Subject: Delivery robot for hotel corridors

We lease and run service equipment in hotels and pay for every repair ourselves. Night staff spend hours carrying towels and meals upstairs. We want a delivery robot with two closed compartments and powered doors, so that one trip serves two guests and neither can reach the other's order. We'd take 3,000 a year at about 6,000 euros each.

Each compartment carries 10 kg and takes a crate 320 mm wide, 320 deep and 250 high. Half a litre of spilled drink must stay inside. The robot may be up to 520 mm wide, 620 long and 1,200 high, weigh up to 55 kg empty, and must turn on the spot within a 700 mm circle, since it shares lifts with people.

It drives at 0.8 m/s on carpet and tile, climbs 5 degree ramps fully loaded and crosses 10 mm lift sills. It must find its own way, notice people and stop before a stair. Guests should be able to read it and answer it while standing, and people behind it should see its state. Staff need a stop button.

It works for 10 hours on a charge and refills within 8. Our docks are already installed: two sprung pins, 56 mm apart and 42 mm above the floor, standing 30 mm out of the dock's face, 4 A.

Guests aren't gentle. A shut door must stay shut against a pull of 100 N at its edge, and a closing edge may press a hand with 20 N at most. Someone will lean on the top with 200 N. It gets wiped with damp cloths every day.

Our technicians work on site with hand tools. They should change a battery or a door motor within 30 minutes, and reach the fuses without taking the machine apart.

**Design reasoning**

**Two crates in a lift**

Two 320 mm crates side by side need 640 mm, and I have 520. So the compartments are stacked. Each is 385 mm wide at the mouth, 390 deep and 300 high, with floors 243 and 577 mm above the ground. Beside them stand 20 mm posts and the door shafts, and a shell 458 mm wide goes round it all.

The turning circle places the drive axle. If it sat 150 mm ahead of the middle, the rear corners would sweep about 870 mm. In the middle, with two driven wheels and a castor near each corner, the robot turns within about 600 mm.

**Keeping grip over sills**

Loaded, the robot weighs 48 + 20 = 68 kg. A 5 degree ramp asks 667 × sin 5° = 58 N, rolling about 14 N, and a start at 0.5 m/s² another 34 N: 106 N in all. I weigh geared motors against hub motors. Only 90 mm lies between tyre and battery, and the wheel's arm takes 32 of that, so a geared motor in line with the wheel has no room. Two bought 173 mm hub motors give 2 × 6 / 0.0865 = 139 N rated, and 0.8 m/s is only 88 rpm. There is no gearbox to repair.

Six wheels on a rigid chassis would leave the driven ones hanging in a dip, so these are sprung. One shaft across both arms would make one tyre's bump lift the other, so each milled aluminium arm gets its own stub shaft and spring. The spring presses with 96 N at 150 mm from the pivot. At the axle, 100 mm away, that is 144 N, and wheel and arm bring it to about 185 N. Seven degrees of swing give 12 mm each way. The pivot lies only 42 mm above the floor, so that braking takes little load off the tyres: at a friction of 0.6 the pair still passes 2 × 0.6 × 185 / (1 + 0.6 × 0.42) = 177 N.

**A tower that comes apart**

A welded frame would be stiff, but one bent member would scrap it. I bolt four slotted aluminium posts between three decks instead. The chassis pan is 3 mm S355, laser-cut, and the running gear, battery and base electronics screw to it. In a skid it sees an estimated 210 MPa near the front deck spacers: S235 would bear only 235 / 210 = 1.1 times that, and S355 bears 1.7 times. The lower deck is 3 mm S355, since the tower stands on its overhangs. The middle and top decks are 3 mm aluminium, to keep mass off the top. Shell brackets, motor plates and spring bridges are blanked in dies; the other brackets are laser-cut and bent.

The top deck reaches 145 mm past the front posts to where the head's front is screwed on. With 200 N there, a bare 3 mm deck about 300 mm wide would dip some 4 mm. So a 20 mm steel tube lies across the posts, with two stubs welded on. Each stub sees 13.5 N m at its weld, which is 17 MPa of the 235 that its steel bears. Behind the tube the deck takes the whole moment, 200 × 145 / (370 × 3² / 6) = 52 MPa, and 5052-H32 bears at least 130.

At 3,000 a year the outer skin is worth moulds: painted ABS for the body's shells, PC-ABS for doors and head, with 3 mm walls, bosses and ribs formed in one shot. Vacuum-formed sheet would need every boss glued on. Moulds weigh on the price, so one liner mould serves both compartments and one wheel arch serves both sides.

**Doors that guests pull on**

A single leaf would sweep about 230 mm ahead of the robot's front. Two leaves sweep about 90, so each compartment has a pair. Each leaf turns 60 degrees on an upright 14 mm steel shaft and parks beside the corner, clear of the opening.

A worm motor of 1 N m drives each leaf through sintered gears of 22 and 66 teeth. Moving a leaf of under 1 kg on a ramp takes about 10 × sin 5° × 0.2 = 0.2 N m plus friction, so there is plenty, and 10 rpm opens it in 3 s. The worm locks itself, so a guest who forces a moving leaf would load the gear teeth. Disc springs therefore press the sector on a friction washer that slips at about 2 N m. A hand caught between the meeting edges lies 186 mm ahead of the shaft, so it is pressed with 11 N.

The worm alone wouldn't hold a shut door, because the clutch slips. A sprung solenoid bolt therefore stands through one arm of each shut leaf. A pull of 100 N acts at 203 mm from the shaft and the bolt at 139, so the bolt sees 146 N and is rated for 1,000. A pull at the leaf's other end goes through the shaft, whose 10 mm squares bear about 4 × ½ × 355 × 5 × 2.8 × 3.3 = 33 N m against the 20 needed. A cord releases each bolt by hand.

**Power, sensing and wires**

A 25.2 V, 23 Ah pack holds 580 Wh. At 55 W on average it lasts 10.5 hours. It hangs low between the wheels. The dock's 4 A, less about 0.5 A drawn at rest, fills it in 23 / 3.5 = 6.6 hours. Two nickel-plated copper plates, 36 × 16 mm, face the dock's pins. They lie 15 mm behind the rear collision strip, and the pins reach 30.

I buy the lidar, depth cameras, sonars, computers, wheel driver and an 11.6 inch touchscreen. The lidar looks out of a slot that runs round the front and along the sides. Infrared sensors look at the floor ahead for stairs. The screen slopes toward a standing guest, and a blue light band runs round the back of the head. The boards on the pan must be varnished against damp, which isn't in the model yet.

Power and data rise behind the liners, tied at each level. Motors and locks are fixed to the lower and top decks, so no cable crosses a door hinge. Wheel-motor leads cross to the pan in slack loops.

**Building and repairing it**

The pan is fitted out first, with each drive unit lifted in from below. The tower is built aside and lowered on. Side shells, head, front skirt and rear shell follow, and the painted door leaves go on last. Four screws free the rear shell and open the way to fuses, battery plug and release cords. Each door motor comes off with its plate and pinion. The battery leaves downward in its tray, on four M5 screws, so the robot has to be raised or laid down.

**Check against the brief**

- Size: met. It is 459 mm wide, about 561 long over the collision strips and under 1,080 high.
- Turning circle: met, about 600 mm.
- Mass: 48 kg is budgeted against 55, but brakes, a wider body and a larger pack come on top; the first robot is to be weighed with them.
- Crate: met, with the compartment's loose divider lifted out. The narrowest inside width is about 371 mm and the lowest ceiling 288.
- 10 kg a compartment: to be tested with dead weights.
- Spill: met at a standstill on the level, where half a litre stands about 4 mm deep behind a 10 mm sill. Missed nose-down on a 5 degree ramp, where only about 0.2 litres stay in, and in a hard stop. The sill must rise: the ramp asks 10 × √(0.5 / 0.2) = 16 mm, a hard stop more, to be tried with water. The divider is lifted over the sill, and above 11 mm its tab would strike the top deck, so its hold at the ceiling must be redrawn as well.
- Speed and ramp: met on tile, 106 N needed against 139. Carpet may take 139 − 58 − 34 = 47 N of rolling, to be measured on the hotels' own.
- 10 mm sill: the springing allows 12 mm. From rest, the two front castors ask about 138 N and rolling 14 more, over the rated 139 but under the motors' peak of 2 × 18 / 0.0865 = 416, so this is to be tested.
- Stairs: I estimate a stop in 232 mm, with the sensors looking 276 mm ahead of the castors; to be tested.
- Finding its way, noticing people, and being read from front and back: provided for, to be tested in a hotel.
- Running: 10.5 hours with a new pack at 55 W on average, not counting the brakes; to be tested with them over a real shift, since driving without a pause takes about 80 W. A pack worn below 10 / 10.5 = 95% misses the 10 hours, so it must be larger, up to the 8 × 3.5 = 28 Ah that the dock refills in time. Charging: met, 6.6 hours.
- Dock: met, with the plates' middles 56 mm apart and 42 above the floor.
- Stop button: met on the level. It stands behind the screen and cuts the power of wheels and doors. Missed on a ramp until the wheels have brakes.
- Separate orders: met, since each compartment has its own doors and bolts.
- Door pull: bolt and shaft hold it; the leaf's screws are to be tested. Closing force: met at 11 N where the leaves meet; a hand caught behind a leaf, nearer its shaft, is pressed harder, so it is missed where the lever is under 2 / 20 = 0.1 m. A pressure-sensitive strip down both sides of each mouth, and along its floor and ceiling up to that lever, must reverse the leaf sooner, to be tested.
- Leaning on the top: the frame holds 200 N straight down, and the plastic hood is to be tested. Missed if the lean pushes sideways, since the robot tips well below 200 N.
- Damp wiping: to be tested.
- Repair times: to be tested. Fuses: met.
- Price: not costed. A priced parts list must be held against the 6,000 euros before moulds are ordered. Shared moulds, stock profile, bought hub motors and plain sheet steel serve it.

Two weak spots must go. There is no parking brake: after an emergency stop the loaded robot creeps down a 5 degree ramp at an estimated 0.4 m/s, held back only by a brake resistor. Each hub motor needs a spring-applied brake of over (55 + 20) × 9.81 × sin 5° × 0.0865 / 2 = 2.8 N m, with a hand release so that staff can still push a dead robot. It adds to what the larger pack must feed, and its room in the hub is to be checked. Independent springs and castors only 120 mm from the middle let it lean easily, and I estimate that a sideways push of about 75 N at 0.9 m tips it empty. The castors must move outward under a wider body. Even 520 mm and 55 kg stand at most 540 × 0.26 / 0.9 = 156 N, and 200 N would ask 2 × 0.26 × 200 / 156 = 0.67 m of width, too much for the turning circle. So how hard a sideways push does the buyer expect?

Not yet in the model that follows:

- Holding up its release: brakes, stance, mouth strips.
- To follow before delivery: the sill, the divider's hold at the ceiling, the larger pack and the boards' varnish.

design.py (build123d, millimetres) builds the pieces and their assembly, and ends with product, the parts list, where each made piece names the folder of its shop programs. Its other words: bodies: what moves as one, the first standing still; joins: how the copies of a body hold; joints: a tree, each at 0 in the pose drawn; stops: copies that meet at the end of a range; couples: gears, screws, belts and cables; rolls: how it runs on the floor; springs: their two ends; cables: drawn only; order: each copy with the way it comes from, and how far; show: about six seconds of the product at work; along: threaded on before the wire is fixed; bends: pressed aside as the other moves; carries: the load of its use; yearly: how many are made in a year; spec: the ratings, loads, sizes and flows of such a product; drives: what moves each axis; tools: tool points with their payload; harnesses: wires and cables with their ends, holds and runs, cut to length. Part 1 of 4:

FILE: design.py
"""Hotel delivery robot: two cargo tiers behind four powered doors, on a sprung differential drive.

The doors look along +y and the drive axle lies along x. Left and right are the robot's own: right is +x.
"""
import functools
import math

from build123d import *


# Skin
WALL, SEAM, DOOR_GAP = 3, 1, 2.5
FULLNESS = 3.3  # of the plan: 2 is an ellipse
SKIN = [  # height, half width, back, front
    (70, 223, -271, 270), (200, 227, -274, 274), (330, 229, -275, 275), (460, 229, -275, 274), (590, 228, -274, 271),
    (720, 226, -272, 264), (820, 224, -269, 253), (895, 221, -266, 237), (970, 205, -262, 208)]
SHOULDER = [  # y, height of the bevel's outer edge, height of the bevel
    (-300, 852, 25), (-30, 852, 24), (25, 897, 22), (84, 945, 13), (160, 892, 4), (300, 880, 3)]
SHELL_FOOT = 90
DOOR_EDGE_X, DOOR_SEAM_ANGLE = 198, 20
REAR_SEAM_X, REAR_SEAM_Y, REAR_SEAM_ANGLE = 160, -246, 55
LAP_X, LAP_DEPTH, LAP_Z = 151, 11, (130, 200, 330, 460, 590, 720, 830)  # ribs that meet behind each rear seam
SHELL_RIBS_Z, SHELL_RIB_H, SHELL_RIB_T = (300, 400, 620, 720), 8, 1.8
LOWER_DOOR, UPPER_DOOR = (238, 551.5), (568.5, 895)
NOTCH_END_Y = 95
SLOT_END_Y, SLOT_FRONT, SLOT_BACK = -58, (214, 238), (219, 235)
SKIRT_TOP = [(0, 209), (22, 205), (42, 191), (62, 180), (95, 178), (130, 180), (152, 191), (174, 203), (200, 206), (240, 206)]
SKIRT_LIP, SKIRT_RISE = 17, 0.12
SONAR_X, SONAR_Z, SONAR_PITCH, SONAR_EYE = 100, 155, 26, 10
SONAR_L, SONAR_TURN, SONAR_SLEEVE_D, SONAR_SLEEVE_L = 43, 11, 12, 8  # square to the skirt, so that both eyes end flush with it
SMILE_TOP, SMILE_FOOT, SMILE_Z = 84, 64, 872
REAR_SCREWS_Z, REAR_CUP_D = (505, 768), 13
PORT_Z, PORT_W, PORT_H, VENT_Z, VENT_W, VENT_H = 210, 58, 25, 182, 80, 4
PRY_NOTCHES_Z, PRY_NOTCH_D = (330, 560), 9
PEG, PEG_D = (18, -256, 126), 8  # tip of the pegs that hold the rear shell's foot
PLINTH_FOOT = 30
STRIP_Z, STRIP_T, STRIP_END_Y = (68, 88), 13, 110  # the collision strips meet a wall 5 before the skin does, 3.7 at the corners

# Head
HOOD_Z, HOOD_TILT = 983, 19
HOOD = Pos(0, 0, HOOD_Z) * Rot(-HOOD_TILT, 0, 0)  # the plane in which hood and head shell meet
HOOD_PLAN = dict(half=188, back=-223, front=243, full_back=2.8, full_front=3.6, taper=0.02)
NECK_TOP = dict(half=181, back=-215, front=242, full_back=2.8, full_front=3.6, taper=0.05)
NECK_FOOT = dict(half=204, back=-240, front=247, full_back=3.1, full_front=3.8, taper=0.09)
NECK_Z, NECK_EDGE, BROW_Z, BROW_Y = 860, 874, 897, 38
NECK_HEM = [(-300, NECK_EDGE, 0), (-30, NECK_EDGE, 60), (80, 955, 34), (152, BROW_Z, 40), (300, BROW_Z, 0)]  # just under the ears, so that the head lifts off between them
HOOD_LIFT, HOOD_CROWN, HOOD_EDGE, HOOD_FALL_V, HOOD_FALL = 1.5, 30, 24, -80, 6
GLASS_W, GLASS_L, GLASS_R, GLASS_T, GLASS_V = 326, 214, 66, 2, 86
LCD_W, LCD_L, LCD_T = 270, 160, 8  # 11.6 inch panel
LCD_LEDGE, LCD_HOLES = 13, (258, 120)
SPEAKER, SPEAKER_PITCH, SPEAKER_SEAT, SPEAKER_CONE, GRILLE_SLOT, GRILLE_PITCH = (85, -95), 42, 13, 44, 2, 5
TOP_COVER, TOP_COVER_T = [(163, -32, 18), (149, -150, 85), (75, -198, 130)], 2
BAND_H, BAND_T, BAND_FLANGE, BAND_END_V = 20, 2, 16, -16
LED_W, LED_T = (-12, -4), 2
EYE_Z, EYE_Y, EYE_LEAN, EYE_W = 1009, -202, 11, 40
STOP_V, STOP_WELL_D, STOP_FLOOR = -95, 64, 8
HOOD_SCREWS = [(55, -182), (152, -40), (150, 110), (72, 205)]
BROW_BOSS, HEAD_PILLAR, PILLAR_L = (108, 203), (92, -168), 120

# Frame
PAN_Z, SHEET, THIN = 100, 3, 2
WIDE_BEND, TAB_BEND = 2 * SHEET, 1.5 * SHEET  # inner radii of the bends in S355 and in 5052-H32
PAN_TOP = PAN_Z + SHEET
FLOORS = (243, 577)
DECK_TOPS = (229, 563, 894)
POST, FRONT_POST, REAR_POST = 20, (204, 58), (125, -165)
BRACKET_REACH = 15
SIDE_BRACKET_X, SIDE_BRACKETS = 194, [(165, PAN_TOP), (-125, PAN_TOP), (-175, DECK_TOPS[1])]
SKIRT_BRACKETS = [(-165, 218), (0, 255), (165, 218)]

# Cabins
CABIN_W, CABIN_D, CABIN_H, CABIN_FRONT, CABIN_R = 385, 390, 300, 238, 20
LINER_DRAFT = 1
LINER_TIES = [(125, 235), (-90, 235)]  # y and height over the floor of the screws into the side shells
LINER_TIE_HOLE = 6.5  # lets a shell shrink or grow by 1.5
CABIN_SILL_H, CABIN_SILL_T = 10, 4  # keeps a litre in the cabin

# Doors
PIVOT = (204, 88)
DOOR_SWING = 60
ARM_BELOW, ARM_ABOVE = -9, 306  # undersides of a leaf's two arms, from the cabin floor: 3 clear of the liner, whose floor sags 2 under load
ARM_REACH, TOP_ARM_REACH, ARM_SCREWS_X, ARM_SCREW_RISE = 247, 211, (62, 86), 23
DOOR_RETURN_Y = CABIN_FRONT + 4

# Bosses for 3.5 mm thread-forming screws
BOSS_D, PILOT_D, RIB_T, DRAFT = 7, 2.7, 1.4, 0.6


# ---------------------------------------------------------------- forms that several pieces are cut from
def tan(degrees):
    return math.tan(math.radians(degrees))


def polar(radius, degrees, centre=(0, 0)):
    return centre[0] + radius * math.cos(math.radians(degrees)), centre[1] + radius * math.sin(math.radians(degrees))


def both_sides(points):
    return [(side * x, *rest) for x, *rest in points for side in (-1, 1)]


def symmetric(half):
    """A closed outline from its right half."""
    return [*half, *[(-x, *rest) for x, *rest in half[::-1] if x]]


def block(x0, x1, y0, y1, z0, z1):
    return Solid.make_box(x1 - x0, y1 - y0, z1 - z0, Plane((x0, y0, z0)))


def layer(z0, z1):
    return block(-400, 400, -400, 400, z0, z1)


def outline(corners):
    """A face from corners (x, y) or (x, y, radius)."""
    points, runs = [Vector(*c[:2]) for c in corners], []
    for k, (corner, p) in enumerate(zip(corners, points)):
        a, b = (points[k - 1] - p).normalized(), (points[(k + 1) % len(points)] - p).normalized()
        radius, half = corner[2] if len(corner) > 2 else 0, math.radians(a.get_angle(b)) / 2
        leg = radius / math.tan(half)
        runs.append((p + a * leg, p + (a + b).normalized() * (radius / math.sin(half) - radius), p + b * leg) if radius else (p,))
    edges = []
    for run, following in zip(runs, runs[1:] + runs[:1]):
        if len(run) > 1:
            edges.append(Edge.make_three_point_arc(*run))
        if (following[0] - run[-1]).length > 1e-6:
            edges.append(Edge.make_line(run[-1], following[0]))
    face = Face(Wire(edges))
    return face if face.normal_at().Z > 0 else -face


def tapered(first, last):
    """The ruled solid between two faces."""
    return Solid.make_loft([first.outer_wire(), last.outer_wire()], ruled=True)


def rounded(width, length, radius, x=0, y=0):
    return outline([(x + a * width / 2, y + b * length / 2, radius) for a, b in ((1, 1), (-1, 1), (-1, -1), (1, -1))])


def plan(half, back, front, full_back=FULLNESS, full_front=FULLNESS, taper=0, count=32):
    """Points and outward normals round a rounded plan, from the middle of the left side."""
    def point(turn):
        s, c = math.sin(turn), math.cos(turn)
        n = full_front if c > 0 else full_back
        r = (abs(s) ** n + abs(c) ** n) ** (-1 / n)
        y = r * abs(c) * (front if c > 0 else back)
        return Vector(-(half + taper * y) * r * s, y)
    turns = [2 * math.pi * (k / count + 0.25) for k in range(count)]
    return [(point(t), (point(t + 0.01) - point(t - 0.01)).cross(Vector(0, 0, 1)).normalized()) for t in turns]


def ring(points):
    return Wire([Edge.make_spline(list(points), periodic=True, parameters=list(range(len(points) + 1)))])


def between(table, at):
    """The row of a table at a value of its first column."""
    a, b = next(((a, b) for a, b in zip(table, table[1:]) if at <= b[0]), table[-2:])
    return [p + (q - p) * (at - a[0]) / (b[0] - a[0]) for p, q in zip(a[1:], b[1:])]


@functools.cache
def skin(inset=0):
    """The column, or what lies so far inside its surface."""
    plans, rings = [plan(*row[1:]) for row in SKIN], []
    for k, row in enumerate(SKIN):
        lo, hi = max(k - 1, 0), min(k + 1, len(SKIN) - 1)
        leans = [(b[0] - a[0]).dot(a[1]) / (SKIN[hi][0] - SKIN[lo][0]) for a, b in zip(plans[lo], plans[hi])]
        rings.append(ring([p - n * inset * math.hypot(1, lean) + Vector(0, 0, row[0]) for (p, n), lean in zip(plans[k], leans)]))
    return Solid.make_loft(rings)


def skin_x(y, z):
    half, back, front = between(SKIN, z)
    return half * (1 - (y / (front if y > 0 else back)) ** FULLNESS) ** (1 / FULLNESS)


def skin_y(x, z, way=1):
    half, back, front = between(SKIN, z)
    return (front if way > 0 else back) * (1 - (abs(x) / half) ** FULLNESS) ** (1 / FULLNESS)


@functools.cache
def shoulder(inset=0):
    """All that lies under the bevel which runs round the head and up to the ears."""
    outer, inner = [], []
    cone = [(a + Vector(0, 0, NECK_Z), Plane(HOOD).from_local_coords(b)) for (a, _), (b, _) in zip(plan(**NECK_FOOT, count=96), plan(**NECK_TOP, count=96))]
    for (p, n), (a, b) in zip(plan(*between(SKIN, SHOULDER[0][1]), count=96), cone):
        z, height = (sum(values) / 9 for values in zip(*[between(SHOULDER, p.Y + step) for step in range(-20, 21, 5)]))
        climb = (between(SHOULDER, p.Y + 20)[0] - between(SHOULDER, p.Y - 20)[0]) / 40
        lean = (between(SKIN, SHOULDER[0][1])[0] - between(SKIN, z)[0]) * 1.2
        rise = height / max((p - a - (b - a) * ((z + height - a.Z) / (b - a).Z)).dot(n) - lean, 8)
        z -= inset * math.hypot(1, rise, climb) + lean * rise
        outer.append(p + n * 10 + Vector(0, 0, z - 10 * rise))
        inner.append(p - n * 52 + Vector(0, 0, z + 52 * rise))
    return Solid.make_loft([ring([Vector(p.X * 1.1, p.Y * 1.3, 0) for p in outer]), ring(outer), ring(inner), ring([Vector(p.X * 0.8, p.Y * 0.8, 1100) for p in inner])], ruled=True)


@functools.cache
def column(inset=0):
    return (skin(inset) & shoulder(inset)).solid()


@functools.cache
def neck(inset=0):
    """The cone of the head, run on past the hood's plane."""
    top, feet, heads = Plane(HOOD).offset(30), [], []
    for (a, n), (b, m) in zip(plan(**NECK_FOOT), plan(**NECK_TOP)):
        a, b = a + Vector(0, 0, NECK_Z), Plane(HOOD).from_local_coords(b)
        tangent = Plane(HOOD).from_local_coords(Vector(0, 0, 1).cross(m)) - HOOD.position
        a, b = a - Vector(0, 0, 1).cross(n).cross(b - a).normalized() * inset, b - tangent.cross(b - a).normalized() * inset
        feet.append(a + (b - a) * ((NECK_Z - a.Z) / (b - a).Z))
        heads.append(a + (b - a) * ((top.origin - a).dot(top.z_dir) / (b - a).dot(top.z_dir)))
    return Solid.make_loft([ring(feet), ring(heads)], ruled=True)


def hood_ring(inset, w):
    return ring([p - n * inset + Vector(0, 0, w) for p, n in plan(**HOOD_PLAN)])


def hood_prism(inset0, w0, inset1, w1):
    return Solid.make_loft([hood_ring(inset0, w0), hood_ring(inset1, w1)], ruled=True)


def crown(v, inset):
    return HOOD_CROWN - inset - HOOD_FALL * (min(v - HOOD_FALL_V, 0) / (HOOD_PLAN["back"] - HOOD_FALL_V)) ** 2


@functools.cache
def dome(inset=0):
    """The hood in its own plane: flat under the glass, falling to the back, rounded all along its edge."""
    edge, middle, rings = plan(**HOOD_PLAN), Vector(0, GLASS_V), [hood_ring(inset - 0.3, -2)]
    for degrees in (12, 28, 44, 60, 75, 90):
        across, up = polar(1, degrees)
        points = [p - n * (HOOD_EDGE - (HOOD_EDGE - inset) * across) for p, n in edge]
        rings.append(ring([p + Vector(0, 0, crown(p.Y, inset) * up) for p in points]))
    for share in (0.96, 0.91, 0.84, 0.75, 0.63, 0.48, 0.3):
        inner = [middle + (p - middle) * share for p in points]
        rings.append(ring([p + Vector(0, 0, crown(p.Y, inset)) for p in inner]))
    return Solid.make_loft(rings)


def plan_prism(level, inset0, z0, inset1, z1):
    """A ruled solid on the column's plan at one level."""
    points = plan(*between(SKIN, level))
    return Solid.make_loft([ring([p - n * inset + Vector(0, 0, z) for p, n in points]) for inset, z in ((inset0, z0), (inset1, z1))], ruled=True)


@functools.cache
def behind_door_seam(gap=0):
    """What lies behind the right door's outer edge, with a gap."""
    way, ahead = Vector(*polar(1, DOOR_SEAM_ANGLE)), Vector(*polar(gap, DOOR_SEAM_ANGLE + 90))
    seam = [Vector(DOOR_EDGE_X, skin_y(DOOR_EDGE_X, row[0]), row[0]) for row in SKIN[:-1]]
    seam = [p + ahead - way * 60 for p in (*seam, seam[-1] + Vector(0, -36, 85))]
    back = [Vector(p.X, -340, p.Z) for p in (seam[-1], seam[0])]
    return Solid.extrude(Face(Wire([Edge.make_spline(seam), *Wire.make_polygon([seam[-1], *back, seam[0]], close=False).edges()])), way * 130)


def behind_rear_seams(gap=0):
    on_seam = polar(gap, 90 - REAR_SEAM_ANGLE, (REAR_SEAM_X, REAR_SEAM_Y))
    return Solid.extrude(outline(symmetric([polar(-200, -REAR_SEAM_ANGLE, on_seam), polar(80, -REAR_SEAM_ANGLE, on_seam)])), (0, 0, 1100))


def draft_pin(seat, way, diameter, length, draft=DRAFT):
    """A round boss or core pin that grows from its seat along a way."""
    return Solid.make_cone(diameter / 2, diameter / 2 + length * tan(draft), length, Plane(seat, z_dir=way))


def add_bosses(seats, way, lengths, inside, ribs=(0, 0, 1)):
    """Screw bosses with two gussets each, from their seats to the wall, cored down to it."""
    for seat, length in zip(seats, lengths):
        place, reach = Plane(seat, x_dir=ribs, z_dir=way), length + 8
        gussets = tapered(place.offset(1) * rounded(BOSS_D + 1.5, RIB_T, 0), place.offset(reach) * rounded(BOSS_D + 1.5 + 0.5 * reach, RIB_T + 2 * reach * tan(DRAFT), 0))
        add(draft_pin(seat, way, BOSS_D, reach).fuse(gussets) & inside)
    add([draft_pin(seat, way, PILOT_D, length - 0.5, -0.25) for seat, length in zip(seats, lengths)], mode=Mode.SUBTRACT)


def rib(plane, root, tip, length, u, v, upright=False):
    """A drafted blade that stands on a plane, from one offset of it to another."""
    sizes = [(length - 2 * lean, SHELL_RIB_T - 2 * lean) for lean in (0, abs(root - tip) * tan(DRAFT))]
    return tapered(*[plane.offset(offset) * rounded(*(size[::-1] if upright else size), 0, u, v) for offset, size in zip((root, tip), sizes)])


def left_hand(right):
    with BuildPart() as left:
        mirror(right, about=Plane.YZ)
    return left.part


# ---------------------------------------------------------------- shells
def liner_half_width(y):
    return CABIN_W / 2 + WALL - (CABIN_FRONT - y) * tan(LINER_DRAFT)


def side_cut(corners):
    """A slot through the right side, which opens inward for draft."""
    middle = sum(c[1] for c in corners) / len(corners)
    wider = [(y - 1, z + math.copysign(1, z - middle), r) for y, z, r in corners]
    return tapered(Plane.YZ.offset(170) * outline(wider), Plane.YZ.offset(232) * outline(corners))


def above_foot(way):
    """All above the shells' lower edge, which is drafted toward the inside."""
    lean = Vector(*way) * -tan(DRAFT) + Vector(0, 0, -1)
    return Plane(Vector(*way) * 230 + Vector(0, 0, SHELL_FOOT), z_dir=-lean).location * block(-700, 700, -700, 700, 0, 1100)


def lap_line(ahead):
    """Where the rear shell's edge rib lands on the side shell's, as y and z."""
    return [(skin_y(LAP_X, z, -1) + LAP_DEPTH + ahead, z) for z in LAP_Z]


@functools.cache
def make_right_side_shell():
    seats = [(SIDE_BRACKET_X, y, z + BRACKET_REACH) for y, z in SIDE_BRACKETS]
    seats += [(liner_half_width(y + 2), y, floor + z) for floor in FLOORS for y, z in LINER_TIES]
    with BuildPart() as shell:
        add(column() & behind_door_seam())
        add(column(WALL), mode=Mode.SUBTRACT)
        add(above_foot((1, 0, 0)), mode=Mode.INTERSECT)
        add(behind_rear_seams(SEAM / 2), mode=Mode.SUBTRACT)
        add(neck(-SEAM) - block(0, 300, BROW_Y, 300, NECK_Z - 1, BROW_Z - SEAM), mode=Mode.SUBTRACT)
        add(side_cut([(SLOT_END_Y, SLOT_BACK[0], 7), (230, SLOT_FRONT[0], 0), (230, SLOT_FRONT[1], 0), (SLOT_END_Y, SLOT_BACK[1], 7)]), mode=Mode.SUBTRACT)  # lidar slot
        add(side_cut([(NOTCH_END_Y, LOWER_DOOR[1], 7), (230, LOWER_DOOR[1], 0), (230, UPPER_DOOR[0], 0), (NOTCH_END_Y, UPPER_DOOR[0], 7)]), mode=Mode.SUBTRACT)  # notch for the tier sill
        add_bosses(seats, (1, 0, 0), [skin_x(y, z) - WALL - x for x, y, z in seats], skin(WALL / 2))
        add([(rib(Plane.YZ, 229, 194, 210, -70, z) & skin(WALL / 2)) - skin(WALL + SHELL_RIB_H) for z in SHELL_RIBS_Z])
        add(tapered(*[Plane.YZ.offset(x) * outline(lap_line(0.9 - t / 2) + lap_line(0.9 + t / 2)[::-1]) for x, t in ((LAP_X - 3, 1.35), (LAP_X + 20, 1.85))]) & skin(WALL / 2))
    return shell.part


def make_left_side_shell():
    return left_hand(make_right_side_shell())


REAR_STANDOFF = 70
REAR_SEATS = [(x, REAR_POST[1] - POST / 2 - REAR_STANDOFF, z) for x in (-REAR_POST[0], REAR_POST[0]) for z in REAR_SCREWS_Z]


def rear_cups(inset=0):
    return [draft_pin((x, y - WALL + inset, z), (0, -1, 0), REAR_CUP_D + 2 * inset, 35, 1.5) for x, y, z in REAR_SEATS]


def make_rear_shell():
    landing = Solid.extrude(Plane.YZ.offset(-200) * outline([*lap_line(0), (-300, LAP_Z[-1]), (-300, LAP_Z[0])]), (400, 0, 0))
    with BuildPart() as shell:
        add(column() & behind_rear_seams(-SEAM / 2))
        add(column(WALL), mode=Mode.SUBTRACT)
        add(above_foot((0, -1, 0)), mode=Mode.INTERSECT)
        add(neck(-SEAM), mode=Mode.SUBTRACT)
        add([draft_pin(seat, (0, -1, 0), REAR_CUP_D + 4, 35, 1.5) & skin(WALL / 2) for seat in REAR_SEATS])
        add(rear_cups(), mode=Mode.SUBTRACT)
        add([draft_pin(seat, (0, -1, 0), 5.6, 5, -1) for seat in REAR_SEATS], mode=Mode.SUBTRACT)
        for z, width, height in ((PORT_Z, PORT_W, PORT_H), (VENT_Z, VENT_W, VENT_H)):  # service port and air outlet
            add(tapered(Plane.XZ.offset(262) * rounded(width + 0.6, height + 0.6, height / 4 + 0.3, y=z), Plane.XZ.offset(278) * rounded(width, height, height / 4, y=z)), mode=Mode.SUBTRACT)
        add([draft_pin(at, (0, -1, 0), PRY_NOTCH_D + 0.6, 16, -1) for at in both_sides([(REAR_SEAM_X - 2, REAR_SEAM_Y + 8, z) for z in PRY_NOTCHES_Z])], mode=Mode.SUBTRACT)
        add([(rib(Plane.XZ, 275, 245, 220, 0, z) & skin(WALL / 2)) - skin(WALL + SHELL_RIB_H) for z in SHELL_RIBS_Z])
        add([rib(Plane.XZ, 253, 228, LAP_Z[-1] - LAP_Z[0] - 4, x, (LAP_Z[0] + LAP_Z[-1]) / 2, upright=True) & landing & skin(WALL / 2) for x in (-LAP_X, LAP_X)])
        add([draft_pin(tip, (0, -1, 0), PEG_D - 0.4, 20, 2) & skin(WALL / 2) for tip in both_sides([PEG])])
        add([draft_pin(tip, (0, -1, 0), PEG_D - 3, 13.5, -DRAFT) for tip in both_sides([PEG])], mode=Mode.SUBTRACT)
    return shell.part


@functools.cache
def skirt_form(inset=0):
    """The skirt's top: a hump under the lidar and a scoop in front of each stereo camera."""
    line = [(-x, z) for x, z in SKIRT_TOP[:0:-1]] + SKIRT_TOP
    slopes = [(line[min(k + 1, len(line) - 1)][1] - line[max(k - 1, 0)][1]) / (line[min(k + 1, len(line) - 1)][0] - line[max(k - 1, 0)][0]) for k in range(len(line))]
    top = [Vector(x, 280, z - inset * math.hypot(1, slope)) for (x, z), slope in zip(line, slopes)]
    sides = Wire.make_polygon([top[-1], (top[-1].X, 280, 0), (top[0].X, 280, 0), top[0]], close=False)
    return (skin(inset) & Solid.extrude(Face(Wire([Edge.make_spline(top), *sides.edges()])), Vector(0, -1, SKIRT_RISE) * 130)).solid()


def on_stereo_bracket(x, y):
    """Where a point of the right stereo bracket stands in the plan."""
    return polar(x, -SONAR_TURN, polar(y - SONAR_L - 0.3, 90 - SONAR_TURN, (SONAR_X, skin_y(SONAR_X, SONAR_Z))))


def make_front_skirt():
    seats = [(x, y, PAN_TOP + BRACKET_REACH) for x, y in SKIRT_BRACKETS]
    with BuildPart() as skirt:
        add(skirt_form())
        add(skirt_form(WALL), mode=Mode.SUBTRACT)
        add(above_foot((0, 1, 0)), mode=Mode.INTERSECT)
        add([behind_door_seam(SEAM), behind_door_seam(SEAM).mirror(Plane.YZ)], mode=Mode.SUBTRACT)
        add(plan_prism(SKIRT_TOP[0][1], SKIRT_LIP, 150, SKIRT_LIP, 250), mode=Mode.SUBTRACT)
        eyes = both_sides([(on_stereo_bracket(step, SONAR_L - WALL / 2)[0], 255, SONAR_Z) for step in (-SONAR_PITCH / 2, SONAR_PITCH / 2)])
        add([draft_pin(eye, (0, 1, 0), SONAR_SLEEVE_D + 1.2, 25, -1) for eye in eyes], mode=Mode.SUBTRACT)
        add_bosses(seats, (0, 1, 0), [skin_y(x, z) - WALL - 1 - y for x, y, z in seats], skin(WALL / 2))
    return skirt.part


def smile(gap=0):
    """The dark slit over the upper doors, as a prism along y."""
    def shape(grow):
        return outline(symmetric([(SMILE_FOOT + grow / 2, SMILE_Z - grow, 24 + grow), (SMILE_TOP + 6 + 1.5 * grow, BROW_Z + 10)]))
    lean = 1 if gap else -1
    return tapered(Plane.XZ.offset(-215) * shape(gap + 0.5 * lean), Plane.XZ.offset(-265) * shape(gap - 0.5 * lean))


def arm_seats(tier):
    """Where the arms of the right leaf of a tier meet its bosses."""
    lower, upper = FLOORS[tier] + ARM_BELOW + ARM_SCREW_RISE, FLOORS[tier] + ARM_ABOVE + SHEET - ARM_SCREW_RISE
    return [(x, y, z) for y, z in ((ARM_REACH, lower), (TOP_ARM_REACH if tier else ARM_REACH, upper)) for x in ARM_SCREWS_X]


def door_return(z):
    """Turns in from a leaf's lower edge and closes the gap to the cabin's floor. It is notched for the arm."""
    x0, x1 = ARM_SCREWS_X[0] - 10, ARM_SCREWS_X[1] + 10
    shelf = tapered(*[Plane.XZ.offset(-y) * rounded(400, t, 0, y=z + 1.5) for y, t in ((240, 1.2), (280, 2.1))])
    edge = [(6, 280), (7, DOOR_RETURN_Y, 2), (x0 - 1, DOOR_RETURN_Y, 2), (x0, ARM_REACH + 2, 1), (x1, ARM_REACH + 2, 1), (x1 + 1, DOOR_RETURN_Y, 2), (150, DOOR_RETURN_Y, 2), (151, 280)]
    return shelf & Solid.extrude(Plane.XY.offset(z) * outline(edge), (0, 0, WALL)) & skin(WALL / 2)


@functools.cache
def right_door(tier):
    (z0, z1), seats, lean = (LOWER_DOOR, UPPER_DOOR)[tier], arm_seats(tier), 150 * tan(DRAFT)
    edges = [Plane.XZ.offset(-y) * outline([(DOOR_GAP / 2 + d, z0 + d), (240, z0 + d), (240, z1 - d), (DOOR_GAP / 2 + d, z1 - d)]) for y, d in ((130, lean), (280, 0))]
    with BuildPart() as leaf:
        add(skin() & tapered(*edges))
        add(skin(WALL), mode=Mode.SUBTRACT)
        stiffener = [Plane.XZ.offset(-y) * rounded(t, z1 - z0 - 90 + 4 * t, 0, x=14, y=(z0 + z1) / 2 - 12) for y, t in ((230, 1.2), (280, 2.2))]
        add((tapered(*stiffener) & skin(WALL / 2)) - skin(WALL + 8))
        add(door_return(z0))
        add(behind_door_seam(DOOR_GAP), mode=Mode.SUBTRACT)
        add_bosses(seats, (0, 1, 0), [skin_y(x, z) - WALL - y for x, y, z in seats], skin(WALL / 2))
        if tier:
            add(smile(DOOR_GAP), mode=Mode.SUBTRACT)
    return leaf.part


def make_lower_right_door():
    return right_door(0)


def make_lower_left_door():
    return left_hand(right_door(0))


def make_upper_right_door():
    return right_door(1)


def make_upper_left_door():
    return left_hand(right_door(1))


def make_camera_visor():
    with BuildPart() as visor:
        add(skin() & smile())
        add(skin(WALL), mode=Mode.SUBTRACT)
        for x in (-62, 62):  # tabs that are bonded to the top deck
            add(tapered(Plane.XZ.offset(-212) * rounded(18, 1.6, 0, x, DECK_TOPS[2] + 0.8), Plane.XZ.offset(-242) * rounded(20, 2.3, 0, x, DECK_TOPS[2] + 1.15)) & skin(WALL / 2))
        add(layer(BROW_Z - 0.5, 1000), mode=Mode.SUBTRACT)
    return visor.part


# ---------------------------------------------------------------- head
EYE = Plane((0, EYE_Y, EYE_Z), x_dir=(1, 0, 0), z_dir=(0, *polar(1, 180 - EYE_LEAN)))  # floor of the rear camera's recess


def eye_recess(inset=0):
    def shape(half):
        return outline(symmetric([(half, -half - 4, half - 1), (half + 3, 90)]))
    return tapered(EYE.offset(-inset) * shape(EYE_W / 2 + 1 + 0.4 * inset), EYE.offset(16) * shape(EYE_W / 2 + 17 + 1.4 * inset))


def above_neck_edge(lift=0):
    hem = [(y, z + lift, radius) for y, z, radius in NECK_HEM]
    return Solid.extrude(Plane.YZ.offset(-300) * outline([*hem, (300, 1200), (-300, 1200)]), (600, 0, 0))


@functools.cache
def head_form(inset=0):
    return (neck(inset) - HOOD * layer(-inset, 200) - eye_recess(inset)).solid()


def make_head_shell(drilled=True):
    with BuildPart() as shell:
        add(head_form() & above_neck_edge())
        add(head_form(WALL), mode=Mode.SUBTRACT)
        opening = [Wire(HOOD * hood_ring(inset, 0)).translate((0, 0, z)) for inset, z in ((53.7, -5), (54, 1))]
        add(Solid.make_loft(opening, ruled=True), mode=Mode.SUBTRACT)
        add(tapered(Plane.XY.offset(890) * rounded(104, 64, 4, y=194), Plane.XY.offset(940) * rounded(102, 62, 3, y=194)), mode=Mode.SUBTRACT)  # room for the depth camera
        for x, y in both_sides([BROW_BOSS]):
            add(draft_pin((x, y, DECK_TOPS[2]), (0, 0, 1), BOSS_D, 40) - HOOD * layer(-1, 200))
            add(draft_pin((x, y, DECK_TOPS[2]), (0, 0, 1), PILOT_D, 14, -0.25), mode=Mode.SUBTRACT)
        for x, y in both_sides([HEAD_PILLAR]):  # bosses for M4 heat-set inserts
            add(draft_pin((x, y, DECK_TOPS[2] + PILLAR_L), (0, 0, 1), 10, 40) - HOOD * layer(-1, 200))
            add(draft_pin((x, y, DECK_TOPS[2] + PILLAR_L), (0, 0, 1), 5, 23, -0.25), mode=Mode.SUBTRACT)
        holes = [(HOOD * Pos(u, v, -WALL / 2)).position - Vector(0, 0, 4) for u, v in both_sides(HOOD_SCREWS)]
        add([draft_pin(at, (0, 0, 1), 5.2, 8, -1) for at in holes], mode=Mode.SUBTRACT)
        if drilled:
            add(Solid.make_cylinder(7, 5, EYE.offset(-4)), mode=Mode.SUBTRACT)  # for the rear camera's lens
    return shell.part


def make_rear_window():
    with BuildPart() as window:
        extrude(outline(symmetric([(EYE_W / 2, -EYE_W / 2 - 4, EYE_W / 2 - 1), (EYE_W / 2 + 1, 30, 2)])), THIN)
    return window.part


def glass_pocket(inset=0):
    floor = HOOD_CROWN - GLASS_T - inset
    return tapered(*[Plane.XY.offset(w) * rounded(GLASS_W + 2 * g, GLASS_L + 2 * g, GLASS_R + g, y=GLASS_V) for w, g in ((floor, 0.3 + inset), (floor + 12, 0.8 + inset))])


def screen_well(inset=0):
    """The touchscreen lies on this well's floor, with its glass flush with the bezel."""
    floor = HOOD_CROWN - LCD_T - inset
    return tapered(*[Plane.XY.offset(w) * rounded(LCD_W + 2 * g, LCD_L + 2 * g, 3 + g, y=GLASS_V) for w, g in ((floor, 0.6 + inset), (floor + 16, 1 + inset))])


def make_screen_bezel():
    with BuildPart() as bezel:
        extrude(rounded(GLASS_W, GLASS_L, GLASS_R), GLASS_T)
        extrude(rounded(LCD_W + 0.6, LCD_L + 0.6, 3.3), GLASS_T, mode=Mode.SUBTRACT)
    return bezel.part


def stop_well(inset=0):
    return draft_pin((0, STOP_V, STOP_FLOOR - inset), (0, 0, 1), STOP_WELL_D - 18 + 1.4 * inset, 30, 22)


def top_cover_plan(grow=0):
    edge = outline(symmetric(TOP_COVER)).outer_wire()
    return Solid.extrude(Face(edge.offset_2d(grow) if grow else edge), (0, 0, HOOD_CROWN + 10))


def cover_pocket(inset=0):
    return top_cover_plan(0.3 + inset) - dome(TOP_COVER_T + inset)


def make_top_cover():
    with BuildPart() as cover:
        add(dome() & top_cover_plan())
        add([dome(TOP_COVER_T), stop_well()], mode=Mode.SUBTRACT)
        steps = range(-3 * GRILLE_PITCH, 4 * GRILLE_PITCH, GRILLE_PITCH)
        slots = [rounded(GRILLE_SLOT, 2 * math.sqrt((SPEAKER_CONE / 2 - 2) ** 2 - step ** 2), 0.9, u + step, v) for u, v in both_sides([SPEAKER]) for step in steps]
        extrude(slots, HOOD_CROWN + 1, mode=Mode.SUBTRACT)  # grilles of the speakers
    return cover.part


def speaker_screws():
    return both_sides(pattern(SPEAKER, SPEAKER_PITCH, SPEAKER_PITCH)[::3])


def make_hood():
    drop = HOOD_CROWN - TOP_COVER_T - WALL - SPEAKER_SEAT
    with BuildPart() as hood:
        add(dome() & layer(HOOD_LIFT, 60))
        add(dome(WALL) - glass_pocket(WALL) - screen_well(WALL) - cover_pocket(WALL) - stop_well(WALL), mode=Mode.SUBTRACT)
        for u, v in both_sides(HOOD_SCREWS):
            add(draft_pin((u, v, 0), (0, 0, 1), BOSS_D, crown(v, WALL) + 0.5))
            add(draft_pin((u, v, 0), (0, 0, 1), PILOT_D, crown(v, WALL) - GLASS_T * (v > 0) - 0.3, -0.25), mode=Mode.SUBTRACT)
        add([draft_pin((u, v, SPEAKER_SEAT), (0, 0, 1), SPEAKER_CONE + 3.4, drop + 1) for u, v in both_sides([SPEAKER])])  # ducts from the cones to the grilles
        add([draft_pin((u, v, SPEAKER_SEAT), (0, 0, 1), SPEAKER_CONE, 20, -DRAFT) for u, v in both_sides([SPEAKER])], mode=Mode.SUBTRACT)
        add([draft_pin((u, v, SPEAKER_SEAT), (0, 0, 1), BOSS_D, drop + 1) for u, v in speaker_screws()])
        add([draft_pin((u, v, SPEAKER_SEAT), (0, 0, 1), PILOT_D, drop - 0.7, -0.25) for u, v in speaker_screws()], mode=Mode.SUBTRACT)
        for pocket in (glass_pocket(), screen_well(), cover_pocket(), stop_well()):
            add(pocket, mode=Mode.SUBTRACT)
        add(tapered(*[Plane.XY.offset(w) * rounded(LCD_W - 2 * ledge, LCD_L - 2 * ledge, 4, y=GLASS_V) for w, ledge in ((15, LCD_LEDGE - 0.3), (25, LCD_LEDGE))]), mode=Mode.SUBTRACT)
        add([draft_pin((u, v, HOOD_CROWN - LCD_T - 4), (0, 0, 1), 3.7, 5, -1) for u, v in pattern((0, GLASS_V), *LCD_HOLES)], mode=Mode.SUBTRACT)
        add(draft_pin((0, STOP_V, 0), (0, 0, 1), 16.5, 8, -1), mode=Mode.SUBTRACT)  # IEC 60947-5-1 hole of 16.2
    return hood.part


def make_light_band():
    with BuildPart() as band:
        add(hood_prism(-0.8, -BAND_H, 0.2, HOOD_LIFT - 0.1))
        add(hood_prism(BAND_T - 0.8, -BAND_H - 1, BAND_T + 0.2, 0), mode=Mode.SUBTRACT)
        add(hood_prism(BAND_FLANGE - 0.1, -1, BAND_FLANGE, 3), mode=Mode.SUBTRACT)
        extrude(Plane.XY.offset(-1) * rounded(12, 16, 2, y=HOOD_PLAN["back"] + BAND_FLANGE), 4, mode=Mode.SUBTRACT)  # for the strip's lead
        extrude(Plane.YZ * outline([(BAND_END_V - 16, -BAND_H - 1), (300, -BAND_H - 1), (300, 3), (BAND_END_V, 3)]), 250, both=True, mode=Mode.SUBTRACT)
    return band.part


# ---------------------------------------------------------------- plinth and sill
PLINTH_WALL, PLINTH_INSET = 2.5, (3, 4.4)
PLINTH_SCREWS = [(45, 254), (202, 110), (202, -110), (40, -254)]
DOCK_W, DOCK_TOP = 96, 52


def plinth_inset(z):
    return between([(PLINTH_FOOT, PLINTH_INSET[0]), (PAN_Z, PLINTH_INSET[1])], z)[0]


def plinth_form(inset=0, z0=PLINTH_FOOT, z1=PAN_Z):
    return plan_prism(SHELL_FOOT, plinth_inset(z0) + inset, z0, plinth_inset(z1) + inset, z1)


def dock_notch():
    return Solid.extrude(Plane.XZ.offset(250) * outline(symmetric([(DOCK_W / 2 + 3, PLINTH_FOOT - 1), (DOCK_W / 2 + 1, DOCK_TOP + 1, 2)])), (0, -100, 0))


def plinth_gussets():
    """They tie the wall behind the collision strips to the flange."""
    edge = plan(*between(SKIN, SHELL_FOOT), count=48)
    places = [Plane(p - n * (PLINTH_INSET[1] + PLINTH_WALL / 2), x_dir=-n, z_dir=(0, 0, 1)) for p, n in (edge[middle + k] for middle in (12, 36) for k in range(-5, 6, 2))]
    return [tapered(*[place.offset(z) * rounded(reach, t, 0, reach / 2) for z, reach, t in ((STRIP_Z[0], 4, 1), (PAN_Z - 1, 10, 1.8))]) for place in places]


def plinth_half(way, drilled=True):
    with BuildPart() as plinth:
        add(plinth_form())
        add(plinth_form(PLINTH_WALL, PLINTH_FOOT - 1, PAN_Z - PLINTH_WALL), mode=Mode.SUBTRACT)
        back, front = WHEEL_BAY_Y
        opening = symmetric([(125, 246, 40), (188, 192, 40), (193, front, 4), (TRACK - WHEEL_BAY_X, front, 3), (TRACK - WHEEL_BAY_X, back, 3), (193, back, 4), (188, -192, 40), (125, -246, 40)])
        extrude(Plane.XY.offset(PAN_Z - 5) * outline(opening), 6, mode=Mode.SUBTRACT)
        add(plinth_gussets())
        extrude(Plane.YZ * outline([(way * 0.1, PLINTH_FOOT - 10), (way * SEAM, PAN_Z + 10), (-way * 300, PAN_Z + 10), (-way * 300, PLINTH_FOOT - 10)]), 250, both=True, mode=Mode.SUBTRACT)
        add([draft_pin((x, y, PAN_Z - 4), (0, 0, 1), 4.6, 5, -1) for x, y in both_sides(PLINTH_SCREWS)], mode=Mode.SUBTRACT)
        if way < 0:
            add(dock_notch(), mode=Mode.SUBTRACT)
        if drilled:  # for the collision strip's lead
            add(Solid.make_cylinder(4, 20, Plane((0, way * 255, sum(STRIP_Z) / 2), z_dir=(0, way, 0))), mode=Mode.SUBTRACT)
        if drilled and way > 0:  # windows of the cliff sensors, under the strip
            holes(CLIFF_WINDOW_D, cliff_windows(), Plane.XZ.offset(-275), 20)
    return plinth.part


def make_front_plinth():
    return plinth_half(1)


def make_rear_plinth():
    return plinth_half(-1)


SILL_Z, SILL_INSET = (556, 565.5), 4.2
SILL_SCREWS = [(-205, 135), (0, 249), (205, 135)]  # where no arm or leaf passes


def sill_form(inset=0, foot=SILL_Z[0]):
    return plan_prism(sum(SILL_Z) / 2, SILL_INSET + inset, foot, SILL_INSET + inset + 0.3, SILL_Z[1] - inset)


def make_tier_sill():
    with BuildPart() as sill:
        add(sill_form())
        add(sill_form(SILL_Z[1] - DECK_TOPS[1], SILL_Z[0] - 1), mode=Mode.SUBTRACT)
        extrude(Plane.XY.offset(DECK_TOPS[1] - 1) * outline(symmetric([(125, 241, 60), (199, 170, 30), (202, 152, 4), (199, 144, 4), (199, 126, 4), (214, 108, 4), (214, 0)])), 6, mode=Mode.SUBTRACT)
        extrude(Plane.YZ * outline([(NOTCH_END_Y - 8, SILL_Z[0] - 1), (NOTCH_END_Y - 9, SILL_Z[1] + 1), (-300, SILL_Z[1] + 1), (-300, SILL_Z[0] - 1)]), 250, both=True, mode=Mode.SUBTRACT)
        add([draft_pin((x, y, DECK_TOPS[1] - 1), (0, 0, 1), 3.7, 5, -1) for x, y in SILL_SCREWS], mode=Mode.SUBTRACT)
    return sill.part


# ---------------------------------------------------------------- features of sheet and machined pieces
def flange(start, end, thickness, steps, up=(0, 0, 1), radius=None):
    """Folds on at an edge of a sheet's underside, with the sheet to the left of start-end. steps: (angle, flat length after the bend); the inner radius is one thickness unless it is given."""
    start, along, up = Vector(start), Vector(end) - Vector(start), Vector(up).normalized()
    out, radius = along.normalized().cross(up), radius or thickness
    for angle, length in steps:
        centre = start + up * (radius + thickness if angle > 0 else -radius)
        axis = Axis((0, 0, 0), along * math.copysign(1, -angle))
        section = Face(Wire.make_polygon([start, start + along, start + along + up * thickness, start + up * thickness]))
        revolve(section, Axis(centre, axis.direction), abs(angle))
        start, up, out = centre + (start - centre).rotate(axis, abs(angle)), up.rotate(axis, abs(angle)), out.rotate(axis, abs(angle))
        extrude(Face(Wire.make_polygon([start, start + along, start + along + up * thickness, start + up * thickness])), length, dir=out)
        start += out * length


def holes(diameter, points, plane=Plane.XY, depth=SHEET):
    """Round holes from a plane, along its normal."""
    add([Solid.make_cylinder(diameter / 2, depth, Plane(plane.from_local_coords((*p[:2], 0)), z_dir=plane.z_dir)) for p in points], mode=Mode.SUBTRACT)


def pattern(centre, across, along):
    return [(centre[0] + a * across / 2, centre[1] + b * along / 2) for a in (-1, 1) for b in (-1, 1)]


def turned(profile):
    """Revolves corners (radius, z) about z."""
    revolve(Plane.XZ * outline(profile), Axis.Z)


def hexagon(across_flats):
    return outline([polar(across_flats / math.sqrt(3), 60 * k) for k in range(6)])


def countersinks(diameter, points, plane):
    with Locations(plane), Locations(*points):
        CounterSinkHole(1.7, diameter / 2, depth=SHEET + 1, counter_sink_angle=90)


CLINCH_NUTS = {4: (5.4, 7.9, 2), 5: (6.4, 8.7, 2), 6: (8.7, 11, 4)}  # hole in the sheet, outside, height
CLINCH_HOLE = {size: row[0] for size, row in CLINCH_NUTS.items()}


# ---------------------------------------------------------------- chassis
TRACK, WHEEL_D, TYRE_W, AXLE_D, AXLE_FLATS = 370, 173, 45, 16, 14
AXLE_Z = WHEEL_D / 2
CASTORS, CASTOR_D, CASTOR_TRAIL, CASTOR_HOLES = pattern((0, 0), 240, 360), 75, 25, (61.5, 51.5)
# Each swing arm has a stub shaft, a spring and stops of its own, so each tyre follows the floor by itself.
# The pivot lies low, so that braking and reversing take little load off the tyres: at a friction of 0.6 they pass 177 N, and the motors' rated pull is 139.
SWING_X, SWING_W, SWING_H, SWING_TAIL_Y, SWING_RANGE = 140, 32, 20, -68, 7
SWING_PIVOT_Y, SWING_PIVOT_Z, SWING_EYE, SWING_EYE_R, SWING_KNEE_Y, SWING_KNEE_R = 100, 42, 13, 8, 46, 12
SWING_DROP, SWING_NOSE_Y = AXLE_Z - SWING_PIVOT_Z, SWING_PIVOT_Y + SWING_EYE
SWING_DEPTH = SWING_DROP + SWING_EYE
PIVOT_D, PIVOT_BORE, PIVOT_END_D, PIVOT_HEAD_D, PIVOT_HEAD_L, PIVOT_FLOAT = 16, 14, 13.98, 20, 3, 0.2  # journal h8; end g6 in H7
PUNCH_D, PUNCH_DEPTH = 10, 28
SPRING_PIN_D = 5  # nominal diameter: that of the drilled hole
SPRING_PIN_L = 24  # length
SPRING_PIN_WALL = 1  # wall thickness
SPRING_PIN_CHAMFER = 1  # length of the tapered ends
SPRING_PIN_SLOT = 0.6  # slot width, fitted
BUSH_WALL, BUSH_FLANGE, BUSH_PLAY, PIVOT_BUSH_L, LEAD_IN = 1, 1, 0.06, 17, 0.4
HANGER_W, HANGER_H, HANGER_Y, HANGER_HOLES, DOWEL_PITCH = 40, 70, (-29, SWING_EYE), (20, 26), 24
HANGER_MIDDLE = sum(HANGER_Y) / 2
HANGER_SCREWS, HANGER_DOWELS = pattern((0, HANGER_MIDDLE), *HANGER_HOLES), both_sides([(DOWEL_PITCH / 2, HANGER_MIDDLE)])
PIVOT_JOURNAL_L = HANGER_W + 2 * (BUSH_FLANGE + PIVOT_FLOAT)
HANGER_X, HANGER_SEAT = SWING_X - (SWING_W + HANGER_W) / 2 - BUSH_FLANGE - PIVOT_FLOAT, PIVOT_D + 2 * BUSH_WALL
HANGER_THREAD, HANGER_DRILL, DOWEL_D, DOWEL_L, DOWEL_HOLE = 15, 19, 5, 12, 5.06
CAP_L, CAP_H, CAP_GAP, CAP_SCREW_Y, GROOVE_R = 44, 20, 1, 15, 2  # screws at 10 N m: their 9 kN bend the cap's web with 96 MPa
SPRING_Y, SPRING_D, SPRING_WIRE, SPRING_COILS, SPRING_FITTED, SPRING_FREE, SPRING_SEAT = -50, 28, 2.5, 8, 72, 104, 2
BRIDGE_Z, BRIDGE_LEGS, BRIDGE_SCREWS_Y = AXLE_Z - SPRING_SEAT + SPRING_FITTED, (-73, 37), (-90, 54)
ROD_D, ROD_FOOT_Z, ROD_THREAD, ROD_SLOT, ROD_SLOT_Y, DROOP_BUFFER_D = 8, 42, 14, (14, 25), SPRING_Y - 1.5, 22
BUMP_Y, BUMP_H = 70, 9
WHEEL_BAY_X, WHEEL_BAY_Y = (TRACK - TYRE_W) / 2 - 4.5, (-92, 97)
ARCH_X, ARCH_W, ARCH_L, ARCH_H, ARCH_R, ARCH_EDGE = 168, 98, 208, 89, 75, 5
ARCH_EARS, ARCH_BLISTER = [(-8, -111), (-8, 111)], (16, 50, 11)
ARCH_SCREWS = both_sides([(ARCH_X + x, y) for x, y in ARCH_EARS])
BATTERY, BATTERY_Y, BATTERY_Z, TRAY_HOLES = (144, 220, 66), -25, 30, (174, 160)
TRAY_SCREWS = pattern((0, BATTERY_Y), *TRAY_HOLES)
RESISTOR_AT, RESISTOR, RESISTOR_HOLES, RESISTOR_FOOT, RESISTOR_TAG = (0, -182), (65, 47.5, 24), (35, 37), 3.5, (44, 0, 12)
SPACERS, SPACER_D = both_sides([(184, 132), (172, -164)]), 14
SPACER_L = DECK_TOPS[0] - SHEET - PAN_TOP
DRIVER_AT, DRIVER, DRIVER_HOLES = (0, 36), (132, 97, 30), (122, 70)
COMPUTER_AT, COMPUTER, COMPUTER_HOLES = (0, 140), (110, 76, 36), (90, 86)
FANS, FAN_PITCH, FILTER_T = both_sides([(118, -125)]), 32, 6  # filtered air passes the boards, the driver and the computer, and leaves by the lidar slot
FAN_SCREWS, FILTER_SCREWS = ([pattern(fan, FAN_PITCH, FAN_PITCH)[k] for fan in FANS for k in corners] for corners in ((0, 3), (1, 2)))
LIDAR_Y, LIDAR_Z, LIDAR_HOLES, LIDAR_FEET = 222, 155, (44, 26), both_sides([(49, 222)])
STEREO_BEND_Z, STEREO_LEAN, CAMERA_HOLES = 158, 20, 45
# The front cliff sensors look through the plinth at the floor 276 ahead of the castors and 23 outside them; a stop from 0.8 m/s takes 232 with their delay.
# The rear ones look straight down, 31 to 81 behind the castors; the robot backs at 0.2 m/s at most, and stops in 21.
CLIFF_AT, CLIFF_TURN, CLIFF_DIP, CLIFF_FEET, CLIFF_WINDOW_D = (38, 206), 25, 18, both_sides([(14, 196)]), 14
REAR_CLIFFS, CLIFF_HOLES, CLIFF_LENSES, CLIFF_EAR = both_sides([(71, -236)]), 37, 20, 1.5
CLIFF_SCREWS = [(x + way * CLIFF_HOLES / 2, y) for x, y in REAR_CLIFFS for way in (-1, 1)]
COVER_Z, COVER_POSTS = 173, both_sides([(162, 181)])
PORT_Y, PORT_SCREWS, SWITCHES, SOCKET_X = -266, both_sides([(21, -242)]), {"Free-wheel switch": -18, "Power switch": 0}, 19
DOCK_Y, DOCK_SCREWS, DOCK_BAR, CONTACT_X = -243, both_sides([(10, -226)]), 20, 28
DOCK_Z = DOCK_TOP - DOCK_BAR / 2
DOCK_GROMMET, STRIP_GROMMET, LOOM_GROMMET, MOTOR_GROMMET, BATTERY_GROMMET = (-40, -226), (40, -226), (0, 218), (107, 52), (-45, -99)
LOOM_GROMMETS = [LOOM_GROMMET, DOCK_GROMMET, STRIP_GROMMET, *both_sides([MOTOR_GROMMET])]
BOARD_T, BOARD_R, STANDOFF_L, BOARD_MARGIN = 1.6, 3, 10, 5
BOARDS = {"Power board": (168, 100), "Motion board": (110, 60), "Door board": (110, 60), "Head board": (90, 70)}

POWER_AT, MOTION_AT, DOOR_BOARD_AT, HEAD_BOARD_AT = (0, -165), (0, -52), (0, 14), (62, -85)
POWER_PROPS = [(0, POWER_AT[1] - 35), (-8, POWER_AT[1] + 42)]  # under the plugs and the fuse


def board_holes(name, centre=(0, 0)):
    return pattern(centre, *(size - 2 * BOARD_MARGIN for size in BOARDS[name]))


def bracket_screws(level):
    """Where the shells' brackets are screwed to the pan or the middle deck."""
    sides = both_sides([(SIDE_BRACKET_X - BRACKET_REACH, y) for y, z in SIDE_BRACKETS if z == level])
    return sides + [(x, y - BRACKET_REACH) for x, y in SKIRT_BRACKETS if level == PAN_TOP]


PAN_NUTS = {4: both_sides(PLINTH_SCREWS) + DOCK_SCREWS + pattern(RESISTOR_AT, *RESISTOR_HOLES), 5: TRAY_SCREWS, 6: [p for castor in CASTORS for p in pattern(castor, *CASTOR_HOLES)]}
BRIDGE_NUTS = both_sides([(SWING_X, y) for y in BRIDGE_SCREWS_Y])
STEREO_NUTS = both_sides([(22, 13)])
STEREO_FEET = both_sides([on_stereo_bracket(*p) for p in STEREO_NUTS])


def on_pivot_blocks(points):
    return both_sides([(HANGER_X + x, SWING_PIVOT_Y + y) for x, y in points])


def make_chassis_pan():
    tapped = [*FAN_SCREWS, *FILTER_SCREWS, *pattern(DRIVER_AT, *DRIVER_HOLES), *pattern(COMPUTER_AT, *COMPUTER_HOLES), *LIDAR_FEET, *COVER_POSTS, *PORT_SCREWS, *CLIFF_SCREWS, *CLIFF_FEET, *ARCH_SCREWS]
    (back, front), x = WHEEL_BAY_Y, WHEEL_BAY_X
    wheel_bay = [(216, front, 3), (x, front, 4), (x, 35, 2), (121, 35, 4), (121, 22, 4), (106, 22, 6), (106, -12, 6), (121, -12, 4), (121, -72, 3), (x, -72, 2), (x, back, 4), (216, back, 3)]
    with BuildPart() as pan:
        extrude(outline(symmetric([(70, 266, 200), (163, 240, 80), (206, 175, 120), *wheel_bay, (206, -175, 120), (163, -240, 80), (70, -266, 200)])), SHEET)
        holes(3, tapped)
        holes(4.2, board_holes("Power board", POWER_AT) + board_holes("Motion board", MOTION_AT))  # clinch standoffs
        holes(4.5, bracket_screws(PAN_TOP) + STEREO_FEET)
        holes(6.6, SPACERS + on_pivot_blocks(HANGER_SCREWS))
        holes(DOWEL_HOLE, on_pivot_blocks(HANGER_DOWELS))
        for size, points in (*PAN_NUTS.items(), (6, BRIDGE_NUTS)):
            holes(CLINCH_HOLE[size], points)
        holes(34, FANS)
        holes(16, LOOM_GROMMETS)
        holes(25, [BATTERY_GROMMET])
    return pan.part


def make_battery_tray():
    half, end, depth = BATTERY[0] / 2 + 0.5 - SHEET, BATTERY[1] / 2 + 0.5 - SHEET, PAN_Z - BATTERY_Z
    with BuildPart() as tray:
        extrude(outline(symmetric([(30, end), (30, end - 8, 2), (half - 4, end - 8, 2), (half - 4, end - 14, 1), (half, end - 14), (half, 14 - end), (half - 4, 14 - end, 1), (half - 4, 8 - end, 2), (30, 8 - end, 2), (30, -end)])), SHEET)
        for way in (-1, 1):
            flange((way * half, way * (14 - end), 0), (way * half, way * (end - 14), 0), SHEET, [(90, depth - 3 * SHEET), (-90, 17)])
            flange((way * 30, way * end, 0), (-way * 30, way * end, 0), SHEET, [(90, 24)])
        holes(5.5, pattern((0, 0), *TRAY_HOLES), Plane.XY.offset(depth))
        holes(50, [(0, y) for y in (-70, 0, 70)])
    return tray.part


def lead_in(piece, diameter):
    """Chamfers both mouths of a bore."""
    chamfer(piece.edges().filter_by(GeomType.CIRCLE).filter_by(lambda e: e.is_closed and abs(e.radius - diameter / 2) < 0.01), LEAD_IN)


def make_pivot_block():
    """Takes a bush from each side, and hangs under the pan on four screws; two dowels set the tyre's toe. Its origin is over the pivot, on the pan's underside."""
    with BuildPart() as hanger:
        add(block(-HANGER_W / 2, HANGER_W / 2, *HANGER_Y, -HANGER_H, 0))
        holes(HANGER_SEAT, [(0, SWING_PIVOT_Z - PAN_Z)], Plane.YZ.offset(-HANGER_W / 2), HANGER_W)  # 18 H7
        lead_in(hanger, HANGER_SEAT)
        for diameter, points, depth in ((5, HANGER_SCREWS, HANGER_DRILL), (6, HANGER_SCREWS, HANGER_THREAD), (DOWEL_D, HANGER_DOWELS, DOWEL_L)):
            holes(diameter, points, Plane.XY.offset(-depth), depth)
    return hanger.part


def axle_groove(depth):
    extrude(Plane.YZ * rounded(AXLE_D + 0.1, 2 * depth, GROOVE_R), SWING_W, both=True, mode=Mode.SUBTRACT)


def swing_side():
    """The arm's outline in y and z."""
    eye = [(SWING_NOSE_Y, -SWING_DEPTH, SWING_EYE_R), (SWING_KNEE_Y + SWING_DEPTH - SWING_H, -SWING_DEPTH, SWING_EYE_R)]
    return outline([(SWING_TAIL_Y, 0), (SWING_NOSE_Y, 0), *eye, (SWING_KNEE_Y, -SWING_H, SWING_KNEE_R), (SWING_TAIL_Y, -SWING_H)])


def make_swing_arm():
    """Origin on the wheel's axis, in the arm's top face."""
    with BuildPart() as arm:
        extrude(Plane.YZ * swing_side(), SWING_W / 2, both=True)
        axle_groove(AXLE_FLATS / 2)
        holes(PIVOT_BORE, [(SWING_PIVOT_Y, -SWING_DROP)], Plane.YZ.offset(-SWING_W / 2), SWING_W)  # 14 H7
        lead_in(arm, PIVOT_BORE)
        holes(SPRING_PIN_D, [(0, SWING_PIVOT_Y)], Plane.XY.offset(-SWING_DEPTH), SWING_DEPTH)
        holes(PUNCH_D, [(0, SWING_PIVOT_Y)], Plane.XY.offset(-PUNCH_DEPTH), PUNCH_DEPTH)
        holes(6, [(0, -CAP_SCREW_Y), (0, CAP_SCREW_Y)], Plane.XY.offset(-SWING_H), SWING_H)
        holes(SPRING_D + 1, [(0, SPRING_Y)], Plane.XY.offset(-SPRING_SEAT))
        extrude(rounded(*ROD_SLOT, ROD_SLOT[0] / 2, y=ROD_SLOT_Y), -SWING_H, mode=Mode.SUBTRACT)
    return arm.part


def make_clamp_cap():
    """Origin in the face that looks at the arm, the groove upward."""
    with BuildPart() as cap:
        extrude(rounded(SWING_W, CAP_L, 0), -CAP_H)
        axle_groove(AXLE_FLATS / 2 - CAP_GAP)
        holes(6.6, [(0, -CAP_SCREW_Y), (0, CAP_SCREW_Y)], Plane.XY.offset(-CAP_H), CAP_H)
    return cap.part


def make_pivot_shaft():
    """A stub for one arm; its origin is in the shoulder that the arm sits on. The head and the arm hold it between the flanges of its two bushes."""
    seat, journal, head, back = PIVOT_END_D / 2, PIVOT_D / 2, PIVOT_HEAD_D / 2, -PIVOT_JOURNAL_L - PIVOT_HEAD_L
    with BuildPart() as shaft:
        turned([(0, back), (head - LEAD_IN, back), (head, back + LEAD_IN), (head, -PIVOT_JOURNAL_L - LEAD_IN), (head - LEAD_IN, -PIVOT_JOURNAL_L),
                (journal, -PIVOT_JOURNAL_L), (journal, -LEAD_IN), (journal - LEAD_IN, 0), (seat, 0), (seat, SWING_W - LEAD_IN), (seat - LEAD_IN, SWING_W), (0, SWING_W)])
        holes(SPRING_PIN_D, [(0, SWING_W / 2)], Plane.XZ.offset(-journal), PIVOT_D)
    return shaft.part


def arch_form(inset=0):
    """The hood over a tyre and its spring, with a blister over the motor's lead. It runs on under z = 0."""
    foot, top, (reach, length, height) = -10 - inset, ARCH_H - inset, ARCH_BLISTER

    def section(size, radius):
        return outline(symmetric([(size / 2 - inset - foot * tan(1), foot), (size / 2 - inset - top * tan(1), top, radius)]))
    hood = (Solid.extrude(Plane.YZ.offset(-ARCH_W) * section(ARCH_L, ARCH_R - inset), (2 * ARCH_W, 0, 0)) & Solid.extrude(Plane.XZ.offset(ARCH_L) * section(ARCH_W, 0), (0, 2 * ARCH_L, 0))).solid()
    hood = hood.fillet(ARCH_EDGE - inset, [edge for edge in hood.edges() if abs(edge.center().X) > 1 and edge.center().Z > foot + 1])
    blister = [Plane.XY.offset(z) * rounded(2 * (reach - inset - z * tan(1)), length - 2 * (inset + z * tan(1)), 8 - inset, -ARCH_W / 2) for z in (foot, height - inset)]
    return hood + tapered(*blister)


def make_wheel_arch():
    """Stands on the pan and shuts its wheel bay off from the electrics. One shape serves both sides."""
    with BuildPart() as arch:
        add(arch_form() & layer(0, ARCH_H + 1))
        extrude([rounded(14, 20, 3, x, y - math.copysign(4, y)) for x, y in ARCH_EARS], THIN)
        add(arch_form(THIN), mode=Mode.SUBTRACT)
        holes(3.6, ARCH_EARS)
    return arch.part


def make_spring_bridge():
    (back, front), rise = BRIDGE_LEGS, BRIDGE_Z - PAN_TOP
    with BuildPart() as bridge:
        extrude(outline([(15, back + SHEET), (15, front - SHEET), (-15, front - SHEET), (-15, back + SHEET)]), SHEET)
        flange((15, front - SHEET, 0), (-15, front - SHEET, 0), SHEET, [(-90, rise - 3 * SHEET), (90, 21)])
        flange((-15, back + SHEET, 0), (15, back + SHEET, 0), SHEET, [(-90, rise - 3 * SHEET), (90, 21)])
        holes(6.2, [(0, SPRING_Y)])
        holes(6.6, [(0, y) for y in BRIDGE_SCREWS_Y], Plane.XY.offset(-rise))
    return bridge.part


ROD_L = BRIDGE_Z - THIN - ROD_FOOT_Z  # a large washer, clamped between its upper shoulder and the bridge, centres the spring's top coil
